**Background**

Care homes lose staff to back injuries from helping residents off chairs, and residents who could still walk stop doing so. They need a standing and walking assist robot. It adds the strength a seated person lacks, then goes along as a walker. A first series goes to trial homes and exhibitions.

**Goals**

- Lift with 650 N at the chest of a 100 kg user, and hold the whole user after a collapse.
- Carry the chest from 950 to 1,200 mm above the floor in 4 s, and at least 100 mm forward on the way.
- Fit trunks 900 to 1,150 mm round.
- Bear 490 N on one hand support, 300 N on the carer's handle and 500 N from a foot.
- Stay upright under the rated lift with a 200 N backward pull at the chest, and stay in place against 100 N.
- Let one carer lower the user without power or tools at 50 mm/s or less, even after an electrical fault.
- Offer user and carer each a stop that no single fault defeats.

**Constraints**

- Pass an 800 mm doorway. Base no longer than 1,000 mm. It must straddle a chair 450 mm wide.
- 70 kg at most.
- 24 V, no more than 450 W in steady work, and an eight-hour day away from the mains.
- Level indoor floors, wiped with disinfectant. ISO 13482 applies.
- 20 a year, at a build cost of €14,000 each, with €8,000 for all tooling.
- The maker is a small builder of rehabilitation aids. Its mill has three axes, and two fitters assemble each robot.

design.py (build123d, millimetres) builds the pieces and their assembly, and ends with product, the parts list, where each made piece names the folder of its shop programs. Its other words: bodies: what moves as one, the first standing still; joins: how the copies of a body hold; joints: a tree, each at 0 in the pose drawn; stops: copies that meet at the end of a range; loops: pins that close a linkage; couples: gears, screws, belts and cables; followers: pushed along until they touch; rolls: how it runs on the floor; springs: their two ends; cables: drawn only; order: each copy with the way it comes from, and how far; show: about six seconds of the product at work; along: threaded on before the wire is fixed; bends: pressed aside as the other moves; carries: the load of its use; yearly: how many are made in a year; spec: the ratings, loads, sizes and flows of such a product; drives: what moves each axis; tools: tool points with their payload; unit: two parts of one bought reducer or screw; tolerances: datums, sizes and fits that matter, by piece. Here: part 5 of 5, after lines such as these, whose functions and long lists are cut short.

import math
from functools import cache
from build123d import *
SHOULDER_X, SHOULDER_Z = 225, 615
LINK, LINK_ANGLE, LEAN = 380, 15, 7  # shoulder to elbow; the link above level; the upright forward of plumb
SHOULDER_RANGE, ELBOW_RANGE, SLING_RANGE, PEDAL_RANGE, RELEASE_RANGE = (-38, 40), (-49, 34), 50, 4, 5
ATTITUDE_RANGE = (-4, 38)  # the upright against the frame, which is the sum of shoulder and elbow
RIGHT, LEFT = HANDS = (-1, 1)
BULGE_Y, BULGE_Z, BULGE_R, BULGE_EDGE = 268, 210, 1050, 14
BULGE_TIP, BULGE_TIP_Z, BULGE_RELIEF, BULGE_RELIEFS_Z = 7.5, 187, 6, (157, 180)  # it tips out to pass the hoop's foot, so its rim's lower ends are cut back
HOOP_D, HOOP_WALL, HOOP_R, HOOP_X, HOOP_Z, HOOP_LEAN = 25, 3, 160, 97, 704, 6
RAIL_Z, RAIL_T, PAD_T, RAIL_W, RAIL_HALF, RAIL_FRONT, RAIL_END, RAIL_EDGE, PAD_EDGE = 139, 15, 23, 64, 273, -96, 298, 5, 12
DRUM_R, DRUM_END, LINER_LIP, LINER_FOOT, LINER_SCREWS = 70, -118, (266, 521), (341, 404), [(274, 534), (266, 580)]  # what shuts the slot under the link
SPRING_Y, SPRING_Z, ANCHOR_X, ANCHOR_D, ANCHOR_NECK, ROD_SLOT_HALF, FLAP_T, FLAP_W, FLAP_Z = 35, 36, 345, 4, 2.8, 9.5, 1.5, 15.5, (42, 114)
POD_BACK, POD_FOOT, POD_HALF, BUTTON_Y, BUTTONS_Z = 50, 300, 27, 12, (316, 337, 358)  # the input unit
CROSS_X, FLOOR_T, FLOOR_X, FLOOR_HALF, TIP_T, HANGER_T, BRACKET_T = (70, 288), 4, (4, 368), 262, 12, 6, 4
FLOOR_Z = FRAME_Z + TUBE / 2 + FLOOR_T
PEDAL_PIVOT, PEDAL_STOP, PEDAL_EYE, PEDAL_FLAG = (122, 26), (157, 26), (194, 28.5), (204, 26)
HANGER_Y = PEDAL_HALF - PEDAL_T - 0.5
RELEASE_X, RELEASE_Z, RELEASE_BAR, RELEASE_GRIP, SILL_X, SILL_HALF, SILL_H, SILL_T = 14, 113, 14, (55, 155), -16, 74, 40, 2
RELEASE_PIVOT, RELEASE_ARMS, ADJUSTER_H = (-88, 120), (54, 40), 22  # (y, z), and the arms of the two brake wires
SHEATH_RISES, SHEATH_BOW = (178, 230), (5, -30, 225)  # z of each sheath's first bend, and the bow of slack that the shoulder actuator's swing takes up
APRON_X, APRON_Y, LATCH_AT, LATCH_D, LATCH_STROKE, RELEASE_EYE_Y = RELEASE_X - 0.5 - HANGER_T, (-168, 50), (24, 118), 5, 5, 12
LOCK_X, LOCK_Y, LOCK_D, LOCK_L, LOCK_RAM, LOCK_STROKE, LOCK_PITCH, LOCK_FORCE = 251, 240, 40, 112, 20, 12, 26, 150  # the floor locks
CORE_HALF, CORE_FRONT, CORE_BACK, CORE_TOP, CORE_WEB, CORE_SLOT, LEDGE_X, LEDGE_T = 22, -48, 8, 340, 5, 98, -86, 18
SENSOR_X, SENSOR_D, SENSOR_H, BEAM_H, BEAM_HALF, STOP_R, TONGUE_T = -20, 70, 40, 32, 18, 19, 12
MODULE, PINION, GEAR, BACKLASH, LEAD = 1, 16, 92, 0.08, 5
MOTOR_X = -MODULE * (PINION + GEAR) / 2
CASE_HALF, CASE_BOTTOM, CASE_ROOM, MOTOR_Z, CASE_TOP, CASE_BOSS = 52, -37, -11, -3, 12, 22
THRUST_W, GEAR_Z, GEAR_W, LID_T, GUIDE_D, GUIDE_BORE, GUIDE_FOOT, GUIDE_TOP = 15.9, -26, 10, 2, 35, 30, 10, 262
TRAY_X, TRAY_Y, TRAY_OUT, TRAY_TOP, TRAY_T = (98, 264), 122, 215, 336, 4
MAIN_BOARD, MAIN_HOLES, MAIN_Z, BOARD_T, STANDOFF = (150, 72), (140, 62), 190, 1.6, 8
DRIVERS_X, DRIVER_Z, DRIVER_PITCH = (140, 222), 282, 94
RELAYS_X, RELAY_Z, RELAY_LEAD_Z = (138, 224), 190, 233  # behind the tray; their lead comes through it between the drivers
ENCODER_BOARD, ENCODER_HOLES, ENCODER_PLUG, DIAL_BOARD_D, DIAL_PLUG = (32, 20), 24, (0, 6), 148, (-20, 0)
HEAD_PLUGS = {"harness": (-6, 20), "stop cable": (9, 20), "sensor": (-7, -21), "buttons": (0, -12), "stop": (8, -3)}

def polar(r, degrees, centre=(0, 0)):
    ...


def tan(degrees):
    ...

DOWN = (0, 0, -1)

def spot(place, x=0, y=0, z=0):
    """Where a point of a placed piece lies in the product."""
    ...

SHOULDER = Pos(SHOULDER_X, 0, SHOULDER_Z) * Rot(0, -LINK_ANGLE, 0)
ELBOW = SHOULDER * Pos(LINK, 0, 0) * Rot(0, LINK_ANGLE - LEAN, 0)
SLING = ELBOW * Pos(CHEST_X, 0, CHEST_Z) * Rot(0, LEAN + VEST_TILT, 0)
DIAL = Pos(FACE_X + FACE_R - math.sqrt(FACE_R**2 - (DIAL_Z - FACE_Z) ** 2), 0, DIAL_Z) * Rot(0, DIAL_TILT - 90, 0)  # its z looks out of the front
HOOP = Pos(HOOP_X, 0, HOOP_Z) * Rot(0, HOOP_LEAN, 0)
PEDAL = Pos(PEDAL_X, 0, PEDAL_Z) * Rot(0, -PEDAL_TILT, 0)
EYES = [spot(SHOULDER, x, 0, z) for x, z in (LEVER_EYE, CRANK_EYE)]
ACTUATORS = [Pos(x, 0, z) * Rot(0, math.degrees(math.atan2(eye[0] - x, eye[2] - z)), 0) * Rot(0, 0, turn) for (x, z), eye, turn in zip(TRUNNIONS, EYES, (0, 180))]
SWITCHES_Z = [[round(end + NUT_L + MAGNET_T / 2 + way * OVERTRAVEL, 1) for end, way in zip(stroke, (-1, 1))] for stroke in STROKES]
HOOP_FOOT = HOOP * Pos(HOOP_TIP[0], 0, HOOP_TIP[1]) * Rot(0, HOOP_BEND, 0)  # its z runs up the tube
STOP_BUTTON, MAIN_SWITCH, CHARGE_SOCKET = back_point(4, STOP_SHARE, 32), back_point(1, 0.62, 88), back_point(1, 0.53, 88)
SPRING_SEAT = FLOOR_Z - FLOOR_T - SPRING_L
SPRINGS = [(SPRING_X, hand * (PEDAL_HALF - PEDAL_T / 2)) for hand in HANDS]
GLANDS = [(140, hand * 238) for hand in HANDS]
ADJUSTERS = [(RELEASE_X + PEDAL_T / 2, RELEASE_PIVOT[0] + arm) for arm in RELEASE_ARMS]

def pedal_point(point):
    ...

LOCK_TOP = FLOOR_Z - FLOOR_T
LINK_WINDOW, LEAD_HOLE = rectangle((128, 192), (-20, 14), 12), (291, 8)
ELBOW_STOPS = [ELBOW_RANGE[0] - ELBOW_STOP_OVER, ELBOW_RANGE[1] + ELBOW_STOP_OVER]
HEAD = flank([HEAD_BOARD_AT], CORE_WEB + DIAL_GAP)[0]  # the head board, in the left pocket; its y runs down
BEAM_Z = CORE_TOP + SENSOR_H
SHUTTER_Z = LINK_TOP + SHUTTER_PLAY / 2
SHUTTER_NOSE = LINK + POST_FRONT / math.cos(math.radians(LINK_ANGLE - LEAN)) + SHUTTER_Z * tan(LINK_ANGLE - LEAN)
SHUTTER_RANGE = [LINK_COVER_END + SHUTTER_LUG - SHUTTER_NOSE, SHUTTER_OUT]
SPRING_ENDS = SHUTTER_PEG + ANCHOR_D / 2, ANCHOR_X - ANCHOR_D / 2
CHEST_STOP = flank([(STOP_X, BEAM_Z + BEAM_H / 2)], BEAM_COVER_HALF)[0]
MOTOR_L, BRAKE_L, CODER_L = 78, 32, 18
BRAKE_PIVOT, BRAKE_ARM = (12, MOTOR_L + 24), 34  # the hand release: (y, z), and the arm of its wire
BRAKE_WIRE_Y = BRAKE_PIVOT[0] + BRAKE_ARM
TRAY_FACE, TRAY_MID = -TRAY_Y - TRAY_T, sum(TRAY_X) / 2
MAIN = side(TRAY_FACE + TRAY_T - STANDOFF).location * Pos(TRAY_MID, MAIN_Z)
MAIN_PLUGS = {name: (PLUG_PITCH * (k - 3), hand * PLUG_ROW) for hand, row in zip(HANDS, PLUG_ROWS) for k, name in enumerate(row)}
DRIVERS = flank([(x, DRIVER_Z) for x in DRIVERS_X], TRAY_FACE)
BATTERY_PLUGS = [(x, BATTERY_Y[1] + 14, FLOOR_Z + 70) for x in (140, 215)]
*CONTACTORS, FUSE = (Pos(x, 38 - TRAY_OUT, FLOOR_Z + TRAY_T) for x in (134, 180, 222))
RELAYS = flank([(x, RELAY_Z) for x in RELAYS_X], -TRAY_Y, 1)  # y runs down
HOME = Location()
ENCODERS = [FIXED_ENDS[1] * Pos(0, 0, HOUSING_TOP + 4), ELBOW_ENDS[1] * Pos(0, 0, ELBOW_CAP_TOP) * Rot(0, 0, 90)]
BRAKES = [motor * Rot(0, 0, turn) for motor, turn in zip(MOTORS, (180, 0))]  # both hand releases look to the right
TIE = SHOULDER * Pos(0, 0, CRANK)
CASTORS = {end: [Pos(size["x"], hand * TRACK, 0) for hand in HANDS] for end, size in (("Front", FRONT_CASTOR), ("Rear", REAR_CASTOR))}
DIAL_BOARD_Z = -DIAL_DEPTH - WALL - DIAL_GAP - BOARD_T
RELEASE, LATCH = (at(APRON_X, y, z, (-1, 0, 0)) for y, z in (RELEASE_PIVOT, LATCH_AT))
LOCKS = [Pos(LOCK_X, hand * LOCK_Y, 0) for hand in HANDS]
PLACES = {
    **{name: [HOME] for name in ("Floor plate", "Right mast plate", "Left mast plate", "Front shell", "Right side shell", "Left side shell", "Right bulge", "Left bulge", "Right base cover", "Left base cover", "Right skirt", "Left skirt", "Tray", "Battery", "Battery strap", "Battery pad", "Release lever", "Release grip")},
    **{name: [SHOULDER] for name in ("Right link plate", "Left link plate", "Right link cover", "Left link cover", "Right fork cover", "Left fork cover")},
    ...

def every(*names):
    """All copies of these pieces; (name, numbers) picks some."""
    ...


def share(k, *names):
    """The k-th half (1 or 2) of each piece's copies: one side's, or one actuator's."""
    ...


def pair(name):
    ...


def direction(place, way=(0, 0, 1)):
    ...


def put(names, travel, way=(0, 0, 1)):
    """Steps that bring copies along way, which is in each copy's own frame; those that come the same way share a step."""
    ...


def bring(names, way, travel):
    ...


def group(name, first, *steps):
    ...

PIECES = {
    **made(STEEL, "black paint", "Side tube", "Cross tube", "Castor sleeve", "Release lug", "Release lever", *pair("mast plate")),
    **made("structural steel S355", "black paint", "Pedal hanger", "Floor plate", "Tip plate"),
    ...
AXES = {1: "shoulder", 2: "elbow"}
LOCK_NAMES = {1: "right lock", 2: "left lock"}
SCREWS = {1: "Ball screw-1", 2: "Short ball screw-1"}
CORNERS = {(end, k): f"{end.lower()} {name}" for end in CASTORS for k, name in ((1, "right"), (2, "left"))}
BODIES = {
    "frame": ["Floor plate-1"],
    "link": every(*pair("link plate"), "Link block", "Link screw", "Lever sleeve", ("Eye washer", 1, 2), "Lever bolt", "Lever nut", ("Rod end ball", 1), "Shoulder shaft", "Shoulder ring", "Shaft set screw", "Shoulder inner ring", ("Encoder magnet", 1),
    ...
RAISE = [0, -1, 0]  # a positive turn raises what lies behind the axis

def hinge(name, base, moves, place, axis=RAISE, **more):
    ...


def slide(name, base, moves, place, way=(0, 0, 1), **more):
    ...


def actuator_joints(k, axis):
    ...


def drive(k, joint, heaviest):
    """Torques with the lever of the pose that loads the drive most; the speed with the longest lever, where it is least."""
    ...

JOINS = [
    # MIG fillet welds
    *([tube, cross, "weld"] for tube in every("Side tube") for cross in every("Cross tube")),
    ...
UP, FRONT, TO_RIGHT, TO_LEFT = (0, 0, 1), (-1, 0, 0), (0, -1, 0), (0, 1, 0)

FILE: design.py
def actuator_order(k):
    own = lambda *names: share(k, *names)
    case = ACTUATORS[k - 1]
    return [
        *group(f"motor {k}", own("Motor stator", "Motor brake", "Brake lever", "Motor encoder", "Motor rotor"), put(own("Pinion"), 25, DOWN), put(own("Pinion pin"), 15)),
        *group(
            f"actuator {k}", own("Gear case"), put(own("Trunnion bush"), 20), put(own("Thrust outer ring", "Thrust inner ring"), 50, DOWN), put(own("Bearing retainer"), 30, DOWN), put(own("Retainer screw"), 35),
            put(every("Stroke sleeve") * (k == 2), 20), put(own("Buffer"), 20), put([SCREWS[k], *own("Ball nut", "Safety nut")], 110), put(own("Nut stop"), 10), put(own("Stop pad"), 10), put(own("Nut stop screw"), 32), [{"put": own("Gear key"), "path": [direction(case, (4, 0, 0)), direction(case, (0, 0, -30))]}], put(own("Gear"), 30, DOWN), put(own("Gear nut"), 15),
            bring([f"@motor {k}"], direction(case), 260), put(own("Motor screw"), 140), put(own("Case lid"), 10, DOWN), put(own("Lid screw"), 15),
            bring(own("Governor drum", "Governor rotor"), direction(case, DOWN), 25), put(own("Governor screw"), 15), put(own("Pull tube"), 150), put(own("Ram magnet"), 230), put(own("Guide tube"), 440), put(own("Guide set screw"), 10),
            put(own("Limit switch")[:1], 400), put(own("Limit switch")[1:], 280), put(own("Guide bush"), 200), put(own("Tube plug"), 20), put(own("Rod end nut"), 10), bring(own("Rod end", "Rod end ball"), direction(case), 35),
        ),
    ]


def halves(name, travel):
    return bring([f"Right {name}-1"], TO_RIGHT, travel) + bring([f"Left {name}-1"], TO_LEFT, travel)


def mast_plate(k, name):
    return group(f"{name} mast plate", [f"{name} mast plate-1"], put(share(k, "Hoop block"), 10, TO_LEFT), put(share(k, "Hoop block screw"), 25))


def mast_foot(k):
    return [*put(share(k, "Mast dowel"), 15), *put(share(k, "Mast bolt"), 30), *put(share(k, "Mast nut"), 20)]


def mast_pivots(k):
    return [step for name, travel in (("Bearing housing", 25), ("Shim", 5), ("Bearing cap", 6), ("Housing screw", 30), ("Trunnion", 25), ("Trunnion screw", 15)) for step in put(share(k, name), travel)]


def skin_side(k, name):
    """The bulge goes on last: two thumb screws free it; tipped out and lifted, it bares the battery or the fuses and boards."""
    out = HANDS[k - 1]
    return [
        *group(f"{name} base cover", [f"{name} base cover-1"], put(share(k, "Front pillar", "Middle pillar", "Rear pillar"), 180, DOWN)),
        {"put": [f"@{name} base cover"], "path": [[0, 0, 90], [0, out * 250, 0]]},
        *put(share(k, "Pillar screw"), 45),
        *group(f"{name} bulge", [f"{name} bulge-1"], put(share(k, "Bulge block"), 30, DOWN), put(share(k, "Block insert"), 12)),
        {"put": [f"@{name} bulge"], "turn": {"at": [0, out * BULGE_Y, BULGE_TIP_Z], "axis": [-out, 0, 0], "angle": BULGE_TIP}, "path": [[0, out * 9, 66], [0, out * 250, 0]]},
        *put(share(k, "Block screw"), 20),
    ]


def threaded(*names):
    return [{"put": [name], "in_place": "threaded"} for name in every(*names)]


ORDER = [
    *group("frame", ["Side tube-1"], bring(every("Cross tube"), TO_LEFT, 20), bring(["Side tube-2"], TO_LEFT, 20), put(every("Castor sleeve"), 35), put(every("Tip plate"), 10), put(every("Pedal hanger"), 10, DOWN), put(["Floor plate-1"], 10), put(["Release lug-1"], 10, DOWN)),
    {"put": ["@frame"]},
    *(step for end, k in CORNERS for step in bring(share(k, *(f"{end} castor {part}" for part in ("stem", "body", "wheels", "tyre"))), DOWN, 50)),
    *put(every("Castor nut"), 20), *({"put": [name], "path": [[0, 0, -12], [0, hand * 40, 0], [0, 0, -120]]} for name, hand in zip(every("Spring screw"), HANDS)),
    *group("pedal", ["Pedal-1"], put(["Tread-1"], 45), put(every("Tread screw"), 15), put(["Pedal mat-1"], 45)),
    *group("release lever", ["Release lever-1"], bring(["Release grip-1"], TO_LEFT, 105)), *bring(["@release lever"], DOWN, 45), *put(every("Latch body", "Latch pin"), 15),
    *(step for k in LOCK_NAMES for step in bring(share(k, "Floor lock", "Lock foot"), DOWN, 10)), *put(every("Lock screw"), 20),
    {"put": ["@pedal"], "path": [[0, 0, -6], [-200, 0, 0]]}, *put(every("Pedal pin"), 15), *put(every("Pedal clip"), 14, FRONT), *put(every("Pedal stop pin"), 15), *put(["Pedal sensor-1"], 10), *put(["Sensor nut-1"], 30), *bring(every("Pedal spring"), (1, 0, 0), 100),
    *halves("skirt", 45), *put(every("Skirt screw"), 12),
    *actuator_order(1), *actuator_order(2),
    *group("bell crank", ["Crank plate-2"], bring(["Crank hub-1"], TO_RIGHT, 40), put(["Crank dowel-1"], 10), bring(["Eye washer-4"], TO_RIGHT, 10), bring(["@actuator 2"], TO_RIGHT, 80), bring(["Eye washer-3"], TO_RIGHT, 10),
           bring(["Crank plate-1"], TO_RIGHT, 60), put(["Crank bolt-1"], 45), put(["Crank nut-1"], 15)),
    *group("tie rod", ["Tie rod-1"], put(every("Tie bush"), 20)),
    *(step for k, name in enumerate(pair("elbow cover"), 1) for step in group(name, [f"{name}-1"], put([f"Rod flap-{k}"], 20, (0, -HANDS[k - 1], 0)))),
    *group("upright", ["Upright-1"], bring(["@tie rod"], direction(SHOULDER, FRONT), 80), put(["Tie pin-1"], 50), bring(["@Right elbow cover"], TO_RIGHT, 35), bring(["@Left elbow cover"], TO_LEFT, 35), put(every(("Upright cover screw", 1, 2)), 40)),
    *group("left head", ["Left head cover-1"], put(every("Button", "Chest stop button"), 30), put(["Chest stop nut-1"], 30), [{"put": [name], "path": [direction(ELBOW, (-14, 0, 0)), [0, -40, 0]]} for name in every("Button nut")]),
    *group("right link plate", ["Right link plate-1"], put(["Elbow sensor-1"], 30), put(["Elbow sensor nut-1"], 10), put(["Spring anchor-1"], 15)),
    *(step for k in (1, 2) for step in group(f"link block {k}", [f"Link block-{k}"], put([f"Link dowel-{k}"], 75))),
    *group("slot liner", ["Slot liner-1"], put(["Slot brush-1"], 20, DOWN)),
    *group(
        "arm", ["Left link plate-1"], put(["Spring anchor-2"], 15), bring(["@link block 1"], TO_RIGHT, 15), bring(["@link block 2"], TO_RIGHT, 15), put(share(2, "Link screw"), 30), bring(["@bell crank"], TO_RIGHT, 40), bring(["Lever sleeve-2"], TO_RIGHT, 80), bring(["Eye washer-2"], TO_RIGHT, 60), bring(["@actuator 1"], TO_RIGHT, 120),
        bring(["Eye washer-1"], TO_RIGHT, 40), bring(["Lever sleeve-1"], TO_RIGHT, 40), bring(["@right link plate"], TO_RIGHT, 40), put(share(1, "Link screw"), 30), put(["Elbow stop pin-1"], 85), put(["Lever bolt-1"], 95), put(["Lever nut-1"], 12), put(["Shoulder shaft-1"], 130), put(every("Shaft set screw"), 20),
        bring(["@upright"], direction(SHOULDER, (1, 0, 0)), 440), put(["Crank pin-1"], 65), put(["Crank clip-1"], 35, DOWN), put(every("Elbow ring"), 25), put(["Elbow pin-1"], 90), put(["Elbow set screw-1"], 25),
        put(every("Elbow outer ring", "Elbow inner ring"), 15), put(every("Encoder magnet"), 6), put(every("Elbow cap"), 6), put(every("Elbow cap screw"), 15), put(["Encoder board-2"], 5), put(share(2, "Encoder screw"), 8),
        put(["Elbow shutter-1"], 30), bring(["Shutter spring-1"], TO_RIGHT, 20), bring(["Shutter spring-2"], TO_LEFT, 20), halves("link cover", 80), halves("fork cover", 60), put(every("Link cover screw"), 65), put(every("Shoulder ring"), 40), put(every("Shoulder outer ring", "Shoulder inner ring"), 20),
    ),
    *mast_plate(1, "Right"), *mast_plate(2, "Left"), *bring(["@Left mast plate"], UP, 10), *mast_foot(2), *put(every("Mast spacer"), 10), *put(share(2, "Spacer screw"), 25),
    # The left housing and trunnions carry the arm and both actuators from the moment they come in.
    *mast_pivots(2), {"put": ["@arm"], "path": [[0, -150, 0], [0, 0, 30], [0, -270, 0]]}, {"put": ["@Right mast plate"], "path": [[0, -30, 0], [0, 0, 40], [0, -280, 0]]}, *mast_foot(1), *put(share(1, "Spacer screw"), 25),
    *mast_pivots(1), *put(["Encoder board-1"], 5), *put(share(1, "Encoder screw"), 8), *bring(["@slot liner"], (1, 0, 0), 90), *put(["Slot lip-1"], 110, (1, 0, 0)), *put(["Crown frame-1"], 180), *put(every("Liner screw"), 18),
    *put(["Rail seat-1"], 15, (1, 0, 0)), *put(every("Seat screw"), 50), *put(["Rail-1"], 400, FRONT), *put(every("Rail screw"), 32),
    *put(every("Head spacer"), 20), *put(["Head board-1"], 20), *put(every("Head board screw"), 25), *put(["Upright sleeve-1"], 205), *put(["Sleeve screw-1"], 15), *put(["Rail pad-1"], 195),
    *put(["Force sensor-1"], 10), *put(every("Sensor screw"), 55), *put(["Chest beam-1"], 10), *put(every("Beam screw"), 45), *put(["Catch screw-1"], 90), *put(["Sling stop pin-1"], 40),
    *bring(["Right head cover-1"], TO_RIGHT, 50), *bring(["@left head"], TO_LEFT, 50), *halves("yoke cover", 40), *put(every(("Upright cover screw", 3, 4, 5, 6)), 55), *put(["Ear plug-1"], 10),
    *put(["Sill-1"], 50, FRONT), *put(every(("Floor screw", 9, 10)), 12), *put(every("Adjuster nut"), 5), *put(every("Cable adjuster"), 14), *put(["Release sensor-1"], 10), *put(["Release sensor nut-1"], 25),
    *put(every("Cable gland"), 12), *put(every("Front bracket"), 10), *put(every(("Floor screw", 1, 2, 3, 4)), 50), *put(every("Shell post"), 10),
    *group("tray", ["Tray-1"], put(every("Standoff"), 10, DOWN), put(["Main board-1"], 5), put(every("Board screw"), 10), put(every("Contactor", "Fuse holder", "Shorting relay"), 10), put(every("Tray screw")[4:], 12),
           put(every("Servo driver"), 5), put(every("Tray screw")[:4], 12)),
    {"put": ["@tray"], "path": [[0, 0, 30], [0, -220, 0]]}, *put(["Battery-1"], 20), *group("battery strap", ["Battery strap-1"], put(["Battery pad-1"], 175, DOWN)), *bring(["@battery strap"], UP, 175), *put(every(("Floor screw", 5, 6, 7, 8)), 12),
    *group("left side", ["Left side shell-1"], put(every("Main switch", "Charge socket"), 40), put(every(("Panel nut", 2, 3)), 36)),
    *group("right side", ["Right side shell-1"], put(["Seam strip-1"], 20, FRONT), put(every(("Seam screw", 4, 6)), 18)),
    *({"put": [name], "path": [[0, hand * 140, 0], [0, 0, 560]]} for name, hand in (("@right side", RIGHT), ("@left side", LEFT))), *put(every("Shell washer"), 5), *put(every("Shell screw"), 20),
    *put(every(("Seam screw", 1, 2, 3, 5, 7)), 18), *put(["Stop button-1"], 40), *put(["Panel nut-1"], 32),
    *group("front", ["Front shell-1"], put(["Light ring-1"], 15), put(["Dial face-1"], 15), put(every("Dial spacer"), 10, DOWN), put(["Dial board-1"], 60, DOWN), put(every("Dial screw"), 20)),
    *bring(["@front"], FRONT, 160), *put(every("Front screw"), 12),
    *put(every("Hub cap"), 10), *put(every("Hoop bush"), 20), *put(every("Hoop foot"), 15, TO_LEFT),
    {"group": "hoop", "steps": [{"put": ["Hoop-1"]}, {"put": every("Grip"), "along": "Hoop-1"}]},
    *bring(["@hoop"], direction(HOOP_FOOT), 120), *put(every("Hoop screw"), 75), *put(every("Hoop set screw"), 8),
    *skin_side(1, "Right"), *skin_side(2, "Left"),

    *group(
        "vest", ["Vest front-1"], put(every(*pair("vest side")), 200, DOWN), put(["Chest plate-1"], 10, FRONT), put(["Buckle tongue-1"], 10, FRONT), put(every("Chest eyelet"), 10), put(["Anchor plate-1"], 20, (1, 0, 0)), put(every("Chest screw"), 28),
        put(["Chest pad-1"], 20, (1, 0, 0)), put(["Vest back-1"], 450, DOWN), *(put(every(("Strap buckle", k), ("Buckle plug", k)), 15) for k in range(1, 5)), threaded("Front belt", "Lift strap", "Buckle loop", "Back belt", "Webbing"),
    ),
    *bring(["@vest"], direction(ELBOW, (1, 0, 0)), 120), *put(["Release pin-1"], 90),
]

# ---------------------------------------------------------------- cables
def cable(d, *runs, bend=3.5):
    """Runs are (body, place, corners...); each corner is rounded to a radius of bend diameters, as far as its legs allow."""
    corners = [(body, Vector(spot(place, *p))) for body, place, *points in runs for p in points]
    through = []
    for k, (body, here) in enumerate(corners):
        legs = [here - corners[k - 1][1]] * (k > 0) + [corners[min(k + 1, len(corners) - 1)][1] - here] * (k < len(corners) - 1)
        back = min(bend * d * tan(legs[0].get_angle(legs[-1]) / 2), *(leg.length * (0.96 if k == end else 0.48) for leg, end in zip(legs, (1, len(corners) - 2))))
        through += [[body, [round(v, 2) for v in here + leg.normalized() * back * way], [round(v, 3) for v in leg.normalized()]] for leg, way in zip(legs, (-1, 1))]
    return {"d": d, "finish": "black rubber", "through": through}


def fixed(*points):
    return ("frame", HOME, *points)


def from_board(plug, reach):
    return ("frame", MAIN, (*MAIN_PLUGS[plug], BOARD_T), (*MAIN_PLUGS[plug], reach))


def from_driver(k, x, top, reach):
    return ("frame", DRIVERS[k - 1], (x, 25, 38), (x, 25, reach)) if top else ("frame", DRIVERS[k - 1], (x, -27, 35), (x, -27, reach))


def into_tower(x, y, z):
    """Round the tray's rear edge and through the side shell's window."""
    return fixed((x, y, z), (x, -100, z))


def over_tray(x, y):
    return fixed((x, y, TRAY_TOP + 17), (x, -96, TRAY_TOP + 17))


def under_floor(plug, x, *way):
    """Over the contactors, and down through the floor plate's window at x."""
    return cable(3, from_board(plug, 22), fixed((MAIN_PLUGS[plug][0] + TRAY_MID, -156, 206), (x, -238, 206), (x, -238, 124), *way))


def actuator_cables(k):
    body, case, hand, x = f"{AXES[k]} actuator", ACTUATORS[k - 1], HANDS[k - 1], DRIVERS_X[k - 1]
    to_motor = lambda r, z: (body, case, *[(MOTOR_X + reach / math.sqrt(2), hand * reach / math.sqrt(2), MOTOR_Z + z) for reach in (88, r)])
    low, high = SWITCHES_Z[k - 1]
    switch_x, lanes = GUIDE_D / 2 + 5, [x + hand * lane for lane in (22, 10, 0)]
    return [
        cable(8, ("frame", CONTACTORS[0], (hand * 8, 0, 44), (hand * 8, 0, 70)), fixed((x - hand * 22, -215, 254), (x - hand * 22, -215, DRIVER_Z + 25)), from_driver(k, -hand * 22, True, 60)[:3]),
        cable(7, from_driver(k, hand * 22, True, 66), over_tray(lanes[0], -190), ("frame", RELAYS[k - 1], (-hand * 8, -50, 16), (-hand * 8, -17, 16))),
        cable(7, ("frame", RELAYS[k - 1], (hand * 12, -17, 22)), fixed(((126, 258)[k - 1], -100, 250)), to_motor(30.4, MOTOR_L - 8)),
        cable(5, from_driver(k, hand * 22, False, 80), over_tray(lanes[1], -204), to_motor(26, MOTOR_L + BRAKE_L + 8)),
        cable(3, from_driver(k, -hand * 15, False, 56), over_tray(lanes[2] - hand * 8, -180), (body, case, (switch_x, hand * 84, low + 30), (switch_x, hand * 30, low + 24), (switch_x, hand * 22, low), (switch_x, hand * 4, low))),
        cable(3, (body, case, (switch_x, 0, low + 11), (switch_x, 0, high - 11))),
    ]


def across_mast(x, z, behind):
    """Through both mast plates' windows, and behind the elbow's ram in between."""
    return (x, -86, z), (x, -50, z), (behind, -28, z), (behind, 28, z), (x, 50, z), (x, 80, z)


def past_shoulder(y):
    """In past the end of the drum, where it is tied, and over the bell crank's hub."""
    return "link", SHOULDER, *((x, y, z) for x, z in (polar(DRUM_R + 8, DRUM_END - 6), (-23, -18), (-23, 23), (26, 23), (56, 13)))


def into_link(y):
    """Across the mast, tied at its right plate; a free loop of 160 follows, of which the lowered arm takes 130."""
    z = 454 + 2 * y
    return fixed((232, -80, z), (232, -46, z), (244, -20, z), (244, y + 4, z - 10), (194, y + 2, z + 14)), past_shoulder(y)


def brake_cable(k):
    """A Bowden cable from the release lever to a motor's brake: its wire, and its sheath."""
    (x, y), brake, body = ADJUSTERS[k - 1], BRAKES[k - 1], f"{AXES[k]} actuator"
    bow = [SHEATH_BOW] if k == 1 else []
    way = [fixed((x, y, FLOOR_Z + SILL_T + ADJUSTER_H), (x, y, SHEATH_RISES[k - 1]), *bow), (body, brake, (0, BRAKE_WIRE_Y, MOTOR_L - 22 * k), (0, BRAKE_WIRE_Y, MOTOR_L))]
    ends = ("release lever", HOME, (x, y, RELEASE_PIVOT[1] + 7)), (f"{AXES[k]} brake lever", brake, (0, BRAKE_WIRE_Y, BRAKE_PIVOT[1]))
    wire, sheath = cable(1.5, ends[0], *way, ends[1]), cable(5, *way, bend=6)
    return [{**wire, "finish": "steel", "through": wire["through"][:1] + sheath["through"] + wire["through"][-1:]}, sheath]


def to_floor_lock(hand):
    return (LOCK_X - 50, hand * LOCK_Y, 90), (LOCK_X - LOCK_D / 2, hand * LOCK_Y, 90)


def to_head(plug, x, y):
    """Tied on the inner link block and in the upright's groove; the slack that the open elbow takes up hangs in two bows between."""
    return (
        ("link", SHOULDER, *((along, y, z) for along, z in ((112, 13), (160, -28), (212, 16), (272, 24), (320, -29)))),
        ("upright", ELBOW, (x, y, 26), (x, y, RAIL_Z + 40)), ("upright", ELBOW * HEAD, (HEAD_PLUGS[plug][0], 56, BOARD_T + 2.5), (*HEAD_PLUGS[plug], BOARD_T + 2.5)),
    )


def from_head(plug, aside=0):
    x, y = HEAD_PLUGS[plug]
    return "upright", ELBOW * HEAD, (x + aside, y, BOARD_T), (x + aside, y, 20)


# Rails. 24 V: the battery, with its own 40 A protection, to the fuse holder. Drive 24 V: through the 30 A fuse and both contactors on 4 mm2, 2 x 12 A rated.
# Control 24 V: through the 5 A fuse, the main board's 3 A fuse and the main switch. 5 V, 0.5 A: the main board's step-down converter.
# Motor, brake, motor encoder and both limit switches of each axis: that axis's servo driver (18 A peak), on the CAN bus. Elbow sensor: a limit input of both drivers.
# Shorting relays: each motor's phases pass its relay's terminals, and the break contacts short them. Both coils lie across the second contactor's coil; the main board drops the contactors when the release sensor sees the lever move.
# Stop buttons: two channels. One contact of each button lies in the return of each contactor's coil and of one safe-torque-off input of both drivers; the contactors are in series, and the brakes fall in.
# The channels have four-core cables of their own, with no supply in them. The main board pulses each in turn to find shorts, compares them, and reads both mirror contacts before it starts.
# Contactors and the dial's LEDs: the main board's low-side switches. Floor locks: its two H-bridges, limited to 0.5 A. Pedal sensor, release sensor and both joint encoders: its inputs.
# Force sensor, the three buttons (start, lower, floor locks) and the chest stop button plug into the head board; from there run the stop cable and the harness, with 24 V, CAN and one core for each button.
# Charge socket: on 1 mm2 to the battery's charge port, whose diode keeps the pins dead. Its third pole goes with the main switch's lead to the main board, and bars the drives while it charges.
# Each cable carries both poles. Their ties, and the edge strip in the mast's and the floor's windows, are left out
CABLES = [
    cable(8, fixed(BATTERY_PLUGS[0], (*GLANDS[1], FLOOR_Z + 40), (*GLANDS[1], 106), (*GLANDS[0], 106), (*GLANDS[0], 198)), ("frame", FUSE, (0, -4, 54), (0, -4, 26))),
    cable(8, ("frame", FUSE, (-11, 0, 16)), ("frame", CONTACTORS[1], (18, 0, 16))),
    cable(8, ("frame", CONTACTORS[1], (-18, 0, 16)), ("frame", CONTACTORS[0], (18, 0, 16))),
    cable(3, from_board("supply", 18), fixed((MAIN_PLUGS["supply"][0] + TRAY_MID, -148, 198), (210, -148, 198)), ("frame", FUSE, (6, 10, 52), (6, 10, 26))),
    *(cable(3, from_board("contactors", 12), ("frame", place, (x, 27, 30), (x, 17, 30))) for place, x in zip(CONTACTORS, (0, -13))),
    cable(2, from_board("contactors", 10), fixed((171, -140, 190), (171, -140, 222), (TRAY_MID, -140, RELAY_LEAD_Z), (TRAY_MID, -106, RELAY_LEAD_Z)), ("frame", RELAYS[0], (30, 0, 16), (18, 0, 16))),
    cable(2, ("frame", RELAYS[0], (18, 0, 30)), ("frame", RELAYS[1], (-18, 0, 30))),
    *actuator_cables(1),
    *actuator_cables(2),
    *brake_cable(1),
    *brake_cable(2),
    cable(2.5, from_driver(2, -29, False, 50), over_tray(196, -176), fixed((190, -80, 480), (190, -53, 490), (240, -53, 526), (184, -53, 546)), ("link", PLACES["Elbow sensor"][0], (0, 0, 39), (0, 0, 30))),  # slack from the mast's window on
    cable(3, ("frame", MAIN_SWITCH, (6, 0, -36), (6, 0, -56)), ("frame", CHARGE_SOCKET, (6, 0, -56), (6, 0, -24))),
    cable(4, from_board("bus", 56), ("frame", DRIVERS[0], (27, -27, 62), (27, -27, 35))),
    cable(4, from_driver(1, 22, False, 70), ("frame", DRIVERS[1], (-26, -27, 70), (-26, -27, 35))),
    cable(3, from_board("dial", 38), fixed((106, -172, 240)), over_tray(106, -172), fixed((100, -96, 630), (66, -60, 672)), ("frame", DIAL, (*DIAL_PLUG, -48), (*DIAL_PLUG, DIAL_BOARD_Z))),
    cable(4, from_board("stop", 40), over_tray(140, -172), fixed((112, -90, 430), (108, -86, 620), (66, -70, 650), (62, 32, 690)), ("frame", STOP_BUTTON, (0, 0, -56), (0, 0, -36))),
    cable(4, from_board("switch", 44), into_tower(272, -176, 230), fixed((290, -84, 350), *across_mast(240, 450, 266)), ("frame", MAIN_SWITCH, (0, 0, -66), (0, 0, -36))),
    cable(5, fixed((215, 226, FLOOR_Z + 94), (215, 226, 335), (284, 150, 335), (284, 100, 345)), ("frame", CHARGE_SOCKET, (0, 0, -52), (0, 0, -24))),
    cable(3, from_board("shoulder", 34), into_tower(279, -165, 222), fixed((296, -90, 350), *across_mast(236, 466, 256)[:-1], (236, 100, 466), (SHOULDER_X, 100, SHOULDER_Z - 40)), ("frame", ENCODERS[0], (*ENCODER_PLUG, 20), (*ENCODER_PLUG, BOARD_T))),
    cable(2, from_board("elbow", 24), into_tower(285, -154, 216), fixed((300, -96, 350)), *into_link(28), ("link", SHOULDER, (270, 25, 13), *((LEAD_HOLE[0], y, LEAD_HOLE[1]) for y in (25, 46)), (340, 49.3, 0), (360, 49.3, 0), (364, 51, 0)), ("link", ENCODERS[1], (*ENCODER_PLUG, BOARD_T + 1))),
    cable(4.5, from_board("head", 20), into_tower(291, -150, 210), fixed((306, -80, 350)), *into_link(20), *to_head("harness", -36, 16.5)),
    cable(3.5, from_board("chest stop", 20), fixed((MAIN_PLUGS["chest stop"][0] + TRAY_MID, -150, 194)), into_tower(280, -150, 194), fixed((284, -76, 350)), *into_link(24.5), *to_head("stop cable", -31, 20.5)),
    cable(3, from_head("sensor"), ("upright", ELBOW, (-6, 29, CORE_TOP - 8), (22, 22, CORE_TOP - 8), (32, -6, CORE_TOP - 8), (32, -6, CORE_TOP + 11), (SENSOR_X + SENSOR_D / 2 - 0.5, -6, CORE_TOP + 11))),
    *(cable(2, from_head("buttons", 4 - 4 * k), ("upright", ELBOW, (10, 25, BUTTONS_Z[0] + 4 * k), (23, BUTTON_Y, z), (POD_BACK - 14, BUTTON_Y, z))) for k, z in enumerate(BUTTONS_Z)),
    cable(3, from_head("stop"), ("upright", ELBOW, (12, 25, 308), (22, -16, 320), (44, -21.5, BEAM_Z + 6)), ("upright", ELBOW * CHEST_STOP, (0, 0, -50.5), (0, 0, -28))),
    cable(2.5, from_board("release", 18), fixed((MAIN_PLUGS["release"][0] + TRAY_MID, -146, 186), (93, -146, 186), (93, -100, 176), (8, -70, 176), (8, -20, 190)), ("frame", PLACES["Release sensor"][0], (0, 0, 54), (0, 0, 30))),
    under_floor("pedal", 210, (160, -120, 112), (156, 60, 100), (pedal_point(PEDAL_EYE)[0], 100, pedal_point(PEDAL_EYE)[1]), (pedal_point(PEDAL_EYE)[0], HANGER_Y - 30.5, pedal_point(PEDAL_EYE)[1])),
    under_floor("left lock", 190, (196, -150, 114), (196, 200, 100), *to_floor_lock(LEFT)),
    under_floor("right lock", LOCK_X - 50, *to_floor_lock(RIGHT)),
]

product = {
    "name": "Standing and walking assist robot",
    "yearly": 20,  # a trial series for exhibitions and care homes
    "pieces": PIECES,
    "bodies": BODIES,
    "joins": JOINS,
    # Before coating, both mast plates are bolted to the welded frame with their spacers, and with bars through the shoulder's and the trunnions' bores.
    # The dowels' holes are then drilled and reamed through foot and floor plate at once; frame and plates stay a set. The floor plate's are opened to a push fit afterwards, so that the mast can be taken off.
    "tolerances": {"together": [[plate, "Floor plate"] for plate in pair("mast plate")]},
    # One actuator sets the shoulder, the other the bell crank and with it the upright's attitude; the elbow makes up the difference, between stops of its own.
    # The controller eases off before the force sensor shows two thirds of the tipping moment.
    "joints": [
        hinge("shoulder", "frame", "link", SHOULDER, range=list(SHOULDER_RANGE)),
        hinge("elbow", "link", "upright", ELBOW, range=ELBOW_STOPS),
        hinge("sling", "upright", "sling", SLING, range=[0, SLING_RANGE], holds_by="load"),
        hinge("bell crank", "frame", "bell crank", SHOULDER, range=list(ATTITUDE_RANGE)),
        hinge("tie rod", "bell crank", "tie rod", TIE),
        slide("shutter", "link", "shutter", SHOULDER * Pos(SHUTTER_NOSE, 0, SHUTTER_Z), (1, 0, 0), range=SHUTTER_RANGE),
        *actuator_joints(1, "shoulder"),
        *actuator_joints(2, "elbow"),
        hinge("pedal", "frame", "pedal", PEDAL * Pos(PEDAL_PIVOT[0], 0, PEDAL_PIVOT[1]), range=[0, PEDAL_RANGE]),
        hinge("release", "frame", "release lever", RELEASE, list(FRONT), range=[0, RELEASE_RANGE], after={"release latch": LATCH_STROKE}, holds_by=["Latch pin-1", "Release lever-1"]),
        slide("release latch", "frame", "release latch", LATCH, range=[0, LATCH_STROKE]),
        *(slide(lock, "frame", lock, LOCKS[k - 1] * Pos(0, 0, LOCK_TOP - LOCK_L), DOWN, range=[0, LOCK_STROKE]) for k, lock in LOCK_NAMES.items()),
        *(hinge(f"{corner} swivel", "frame", f"{corner} castor", CASTORS[end][k - 1], list(UP)) for (end, k), corner in CORNERS.items()),
        *(hinge(f"{corner} wheels", f"{corner} castor", f"{corner} wheels", PLACES[f"{end} castor wheels"][k - 1], list(TO_LEFT)) for (end, k), corner in CORNERS.items()),
    ],
    "loops": [
        {"between": ["shoulder ram", "link"], "at": EYES[0], "axis": RAISE},
        {"between": ["elbow ram", "bell crank"], "at": EYES[1], "axis": RAISE},
        {"between": ["tie rod", "upright"], "at": spot(TIE, LINK), "axis": RAISE},
    ],
    "couples": [
        *({"follows": f"{axis} screw", "drive": f"{axis} stroke", "ratio": -360 / LEAD, "between": [SCREWS[k], f"Ball nut-{k}"], "unit": True} for k, axis in AXES.items()),
        *({"follows": f"{axis} motor", "drive": f"{axis} screw", "ratio": -GEAR / PINION, "between": share(k, "Pinion", "Gear")} for k, axis in AXES.items()),
        *({"follows": f"{axis} brake", "drive": "release", "ratio": RELEASE_ARMS[k - 1] / BRAKE_ARM, "cable": True} for k, axis in AXES.items()),
    ],
    "drives": [
        drive(1, "shoulder", -LINK_ANGLE), drive(2, "bell crank", ATTITUDE_RANGE[0]),
        *({"joint": lock, "by": share(k, "Floor lock", "Lock foot"), "rated": LOCK_FORCE, "peak": LOCK_FORCE, "speed": 15, "brake": True} for k, lock in LOCK_NAMES.items()),
    ],
    "tools": [{"on": "Chest beam-1", "at": spot(SLING), "payload_kg": 66}],  # 650 N at the chest, of a 100 kg user
    "stops": [
        *({"joint": "sling", "at": angle, "between": ["Buckle tongue-1", "Sling stop pin-1"]} for angle in (0, SLING_RANGE)),
        *({"joint": "elbow", "at": angle, "between": ["Crank plate-1", "Elbow stop pin-1"]} for angle in ELBOW_STOPS),
        *({"joint": "pedal", "at": angle, "between": ["Pedal-1", "Pedal stop pin-1"]} for angle in (0, PEDAL_RANGE)),
        *({"joint": "release", "at": angle, "between": ["Release lever-1", "Floor plate-1"]} for angle in (0, RELEASE_RANGE)),
        *({"joint": "release latch", "at": end, "between": ["Latch pin-1", "Latch body-1"]} for end in (0, LATCH_STROKE)),
    ],
    "springs": [{"copy": f"Pedal spring-{k}", "from": ["frame", [x, y, FLOOR_Z - FLOOR_T]], "to": ["pedal", [x, y, SPRING_SEAT]]} for k, (x, y) in enumerate(SPRINGS, 1)] + [
        {"copy": f"Shutter spring-{k}", **{end: [body, spot(SHOULDER, x, hand * SPRING_Y, SPRING_Z)] for end, body, x in zip(("from", "to"), ("shutter", "link"), SPRING_ENDS)}} for k, hand in enumerate(HANDS, 1)
    ],
    "followers": [{"joint": "shutter", "between": ["Elbow shutter-1", "Right elbow cover-1"], "toward": 1}],
    "bends": [[flap, "Tie rod-1"] for flap in every("Rod flap")],
    "rolls": {"along": [-1, 0, 0], "wheels": [[f"{corner} wheels", *share(k, f"{end} castor tyre")] for (end, k), corner in CORNERS.items()]},
    "cables": CABLES,
    "order": ORDER,
    "carries": [{"on": ["Anchor plate-1"], "newtons": 650}, {"on": ["Rail-1"], "newtons": 300}],
    "show": [
        {"move": {"shoulder": -32, "bell crank": 0, "sling": 25, **{lock: LOCK_STROKE for lock in LOCK_NAMES.values()}}, "seconds": 1.8},
        {"move": {"shoulder": -14, "bell crank": 17, "sling": 30}, "seconds": 1},
        {"move": {"shoulder": 22, "bell crank": -2, "sling": 32}, "seconds": 2},
        {"light": True, "seconds": 0.2},
        {"move": {"pedal": PEDAL_RANGE}, "seconds": 0.2},
        {"move": {"pedal": 0, **{lock: 0 for lock in LOCK_NAMES.values()}}, "seconds": 0.8},
        {"move": {"roll": 400}, "seconds": 1},
    ],
    "spec": {
        "grams": 55000,
        "volts": 24,
        "watts": 450,
        "loads": [{"on": "Hoop-1", "newtons": 300, "way": [1, 0, 0], "at": spot(HOOP, z=HOOP_R)}, {"joint": "pedal", "newtons": 500},
                  {"on": "Rail-1", "newtons": 490, "way": list(DOWN), "at": spot(ELBOW, RAIL_END - RAIL_W / 2, RAIL_W / 2 - RAIL_HALF, RAIL_Z + RAIL_T)}],  # half a user on one arm's end
    },
}
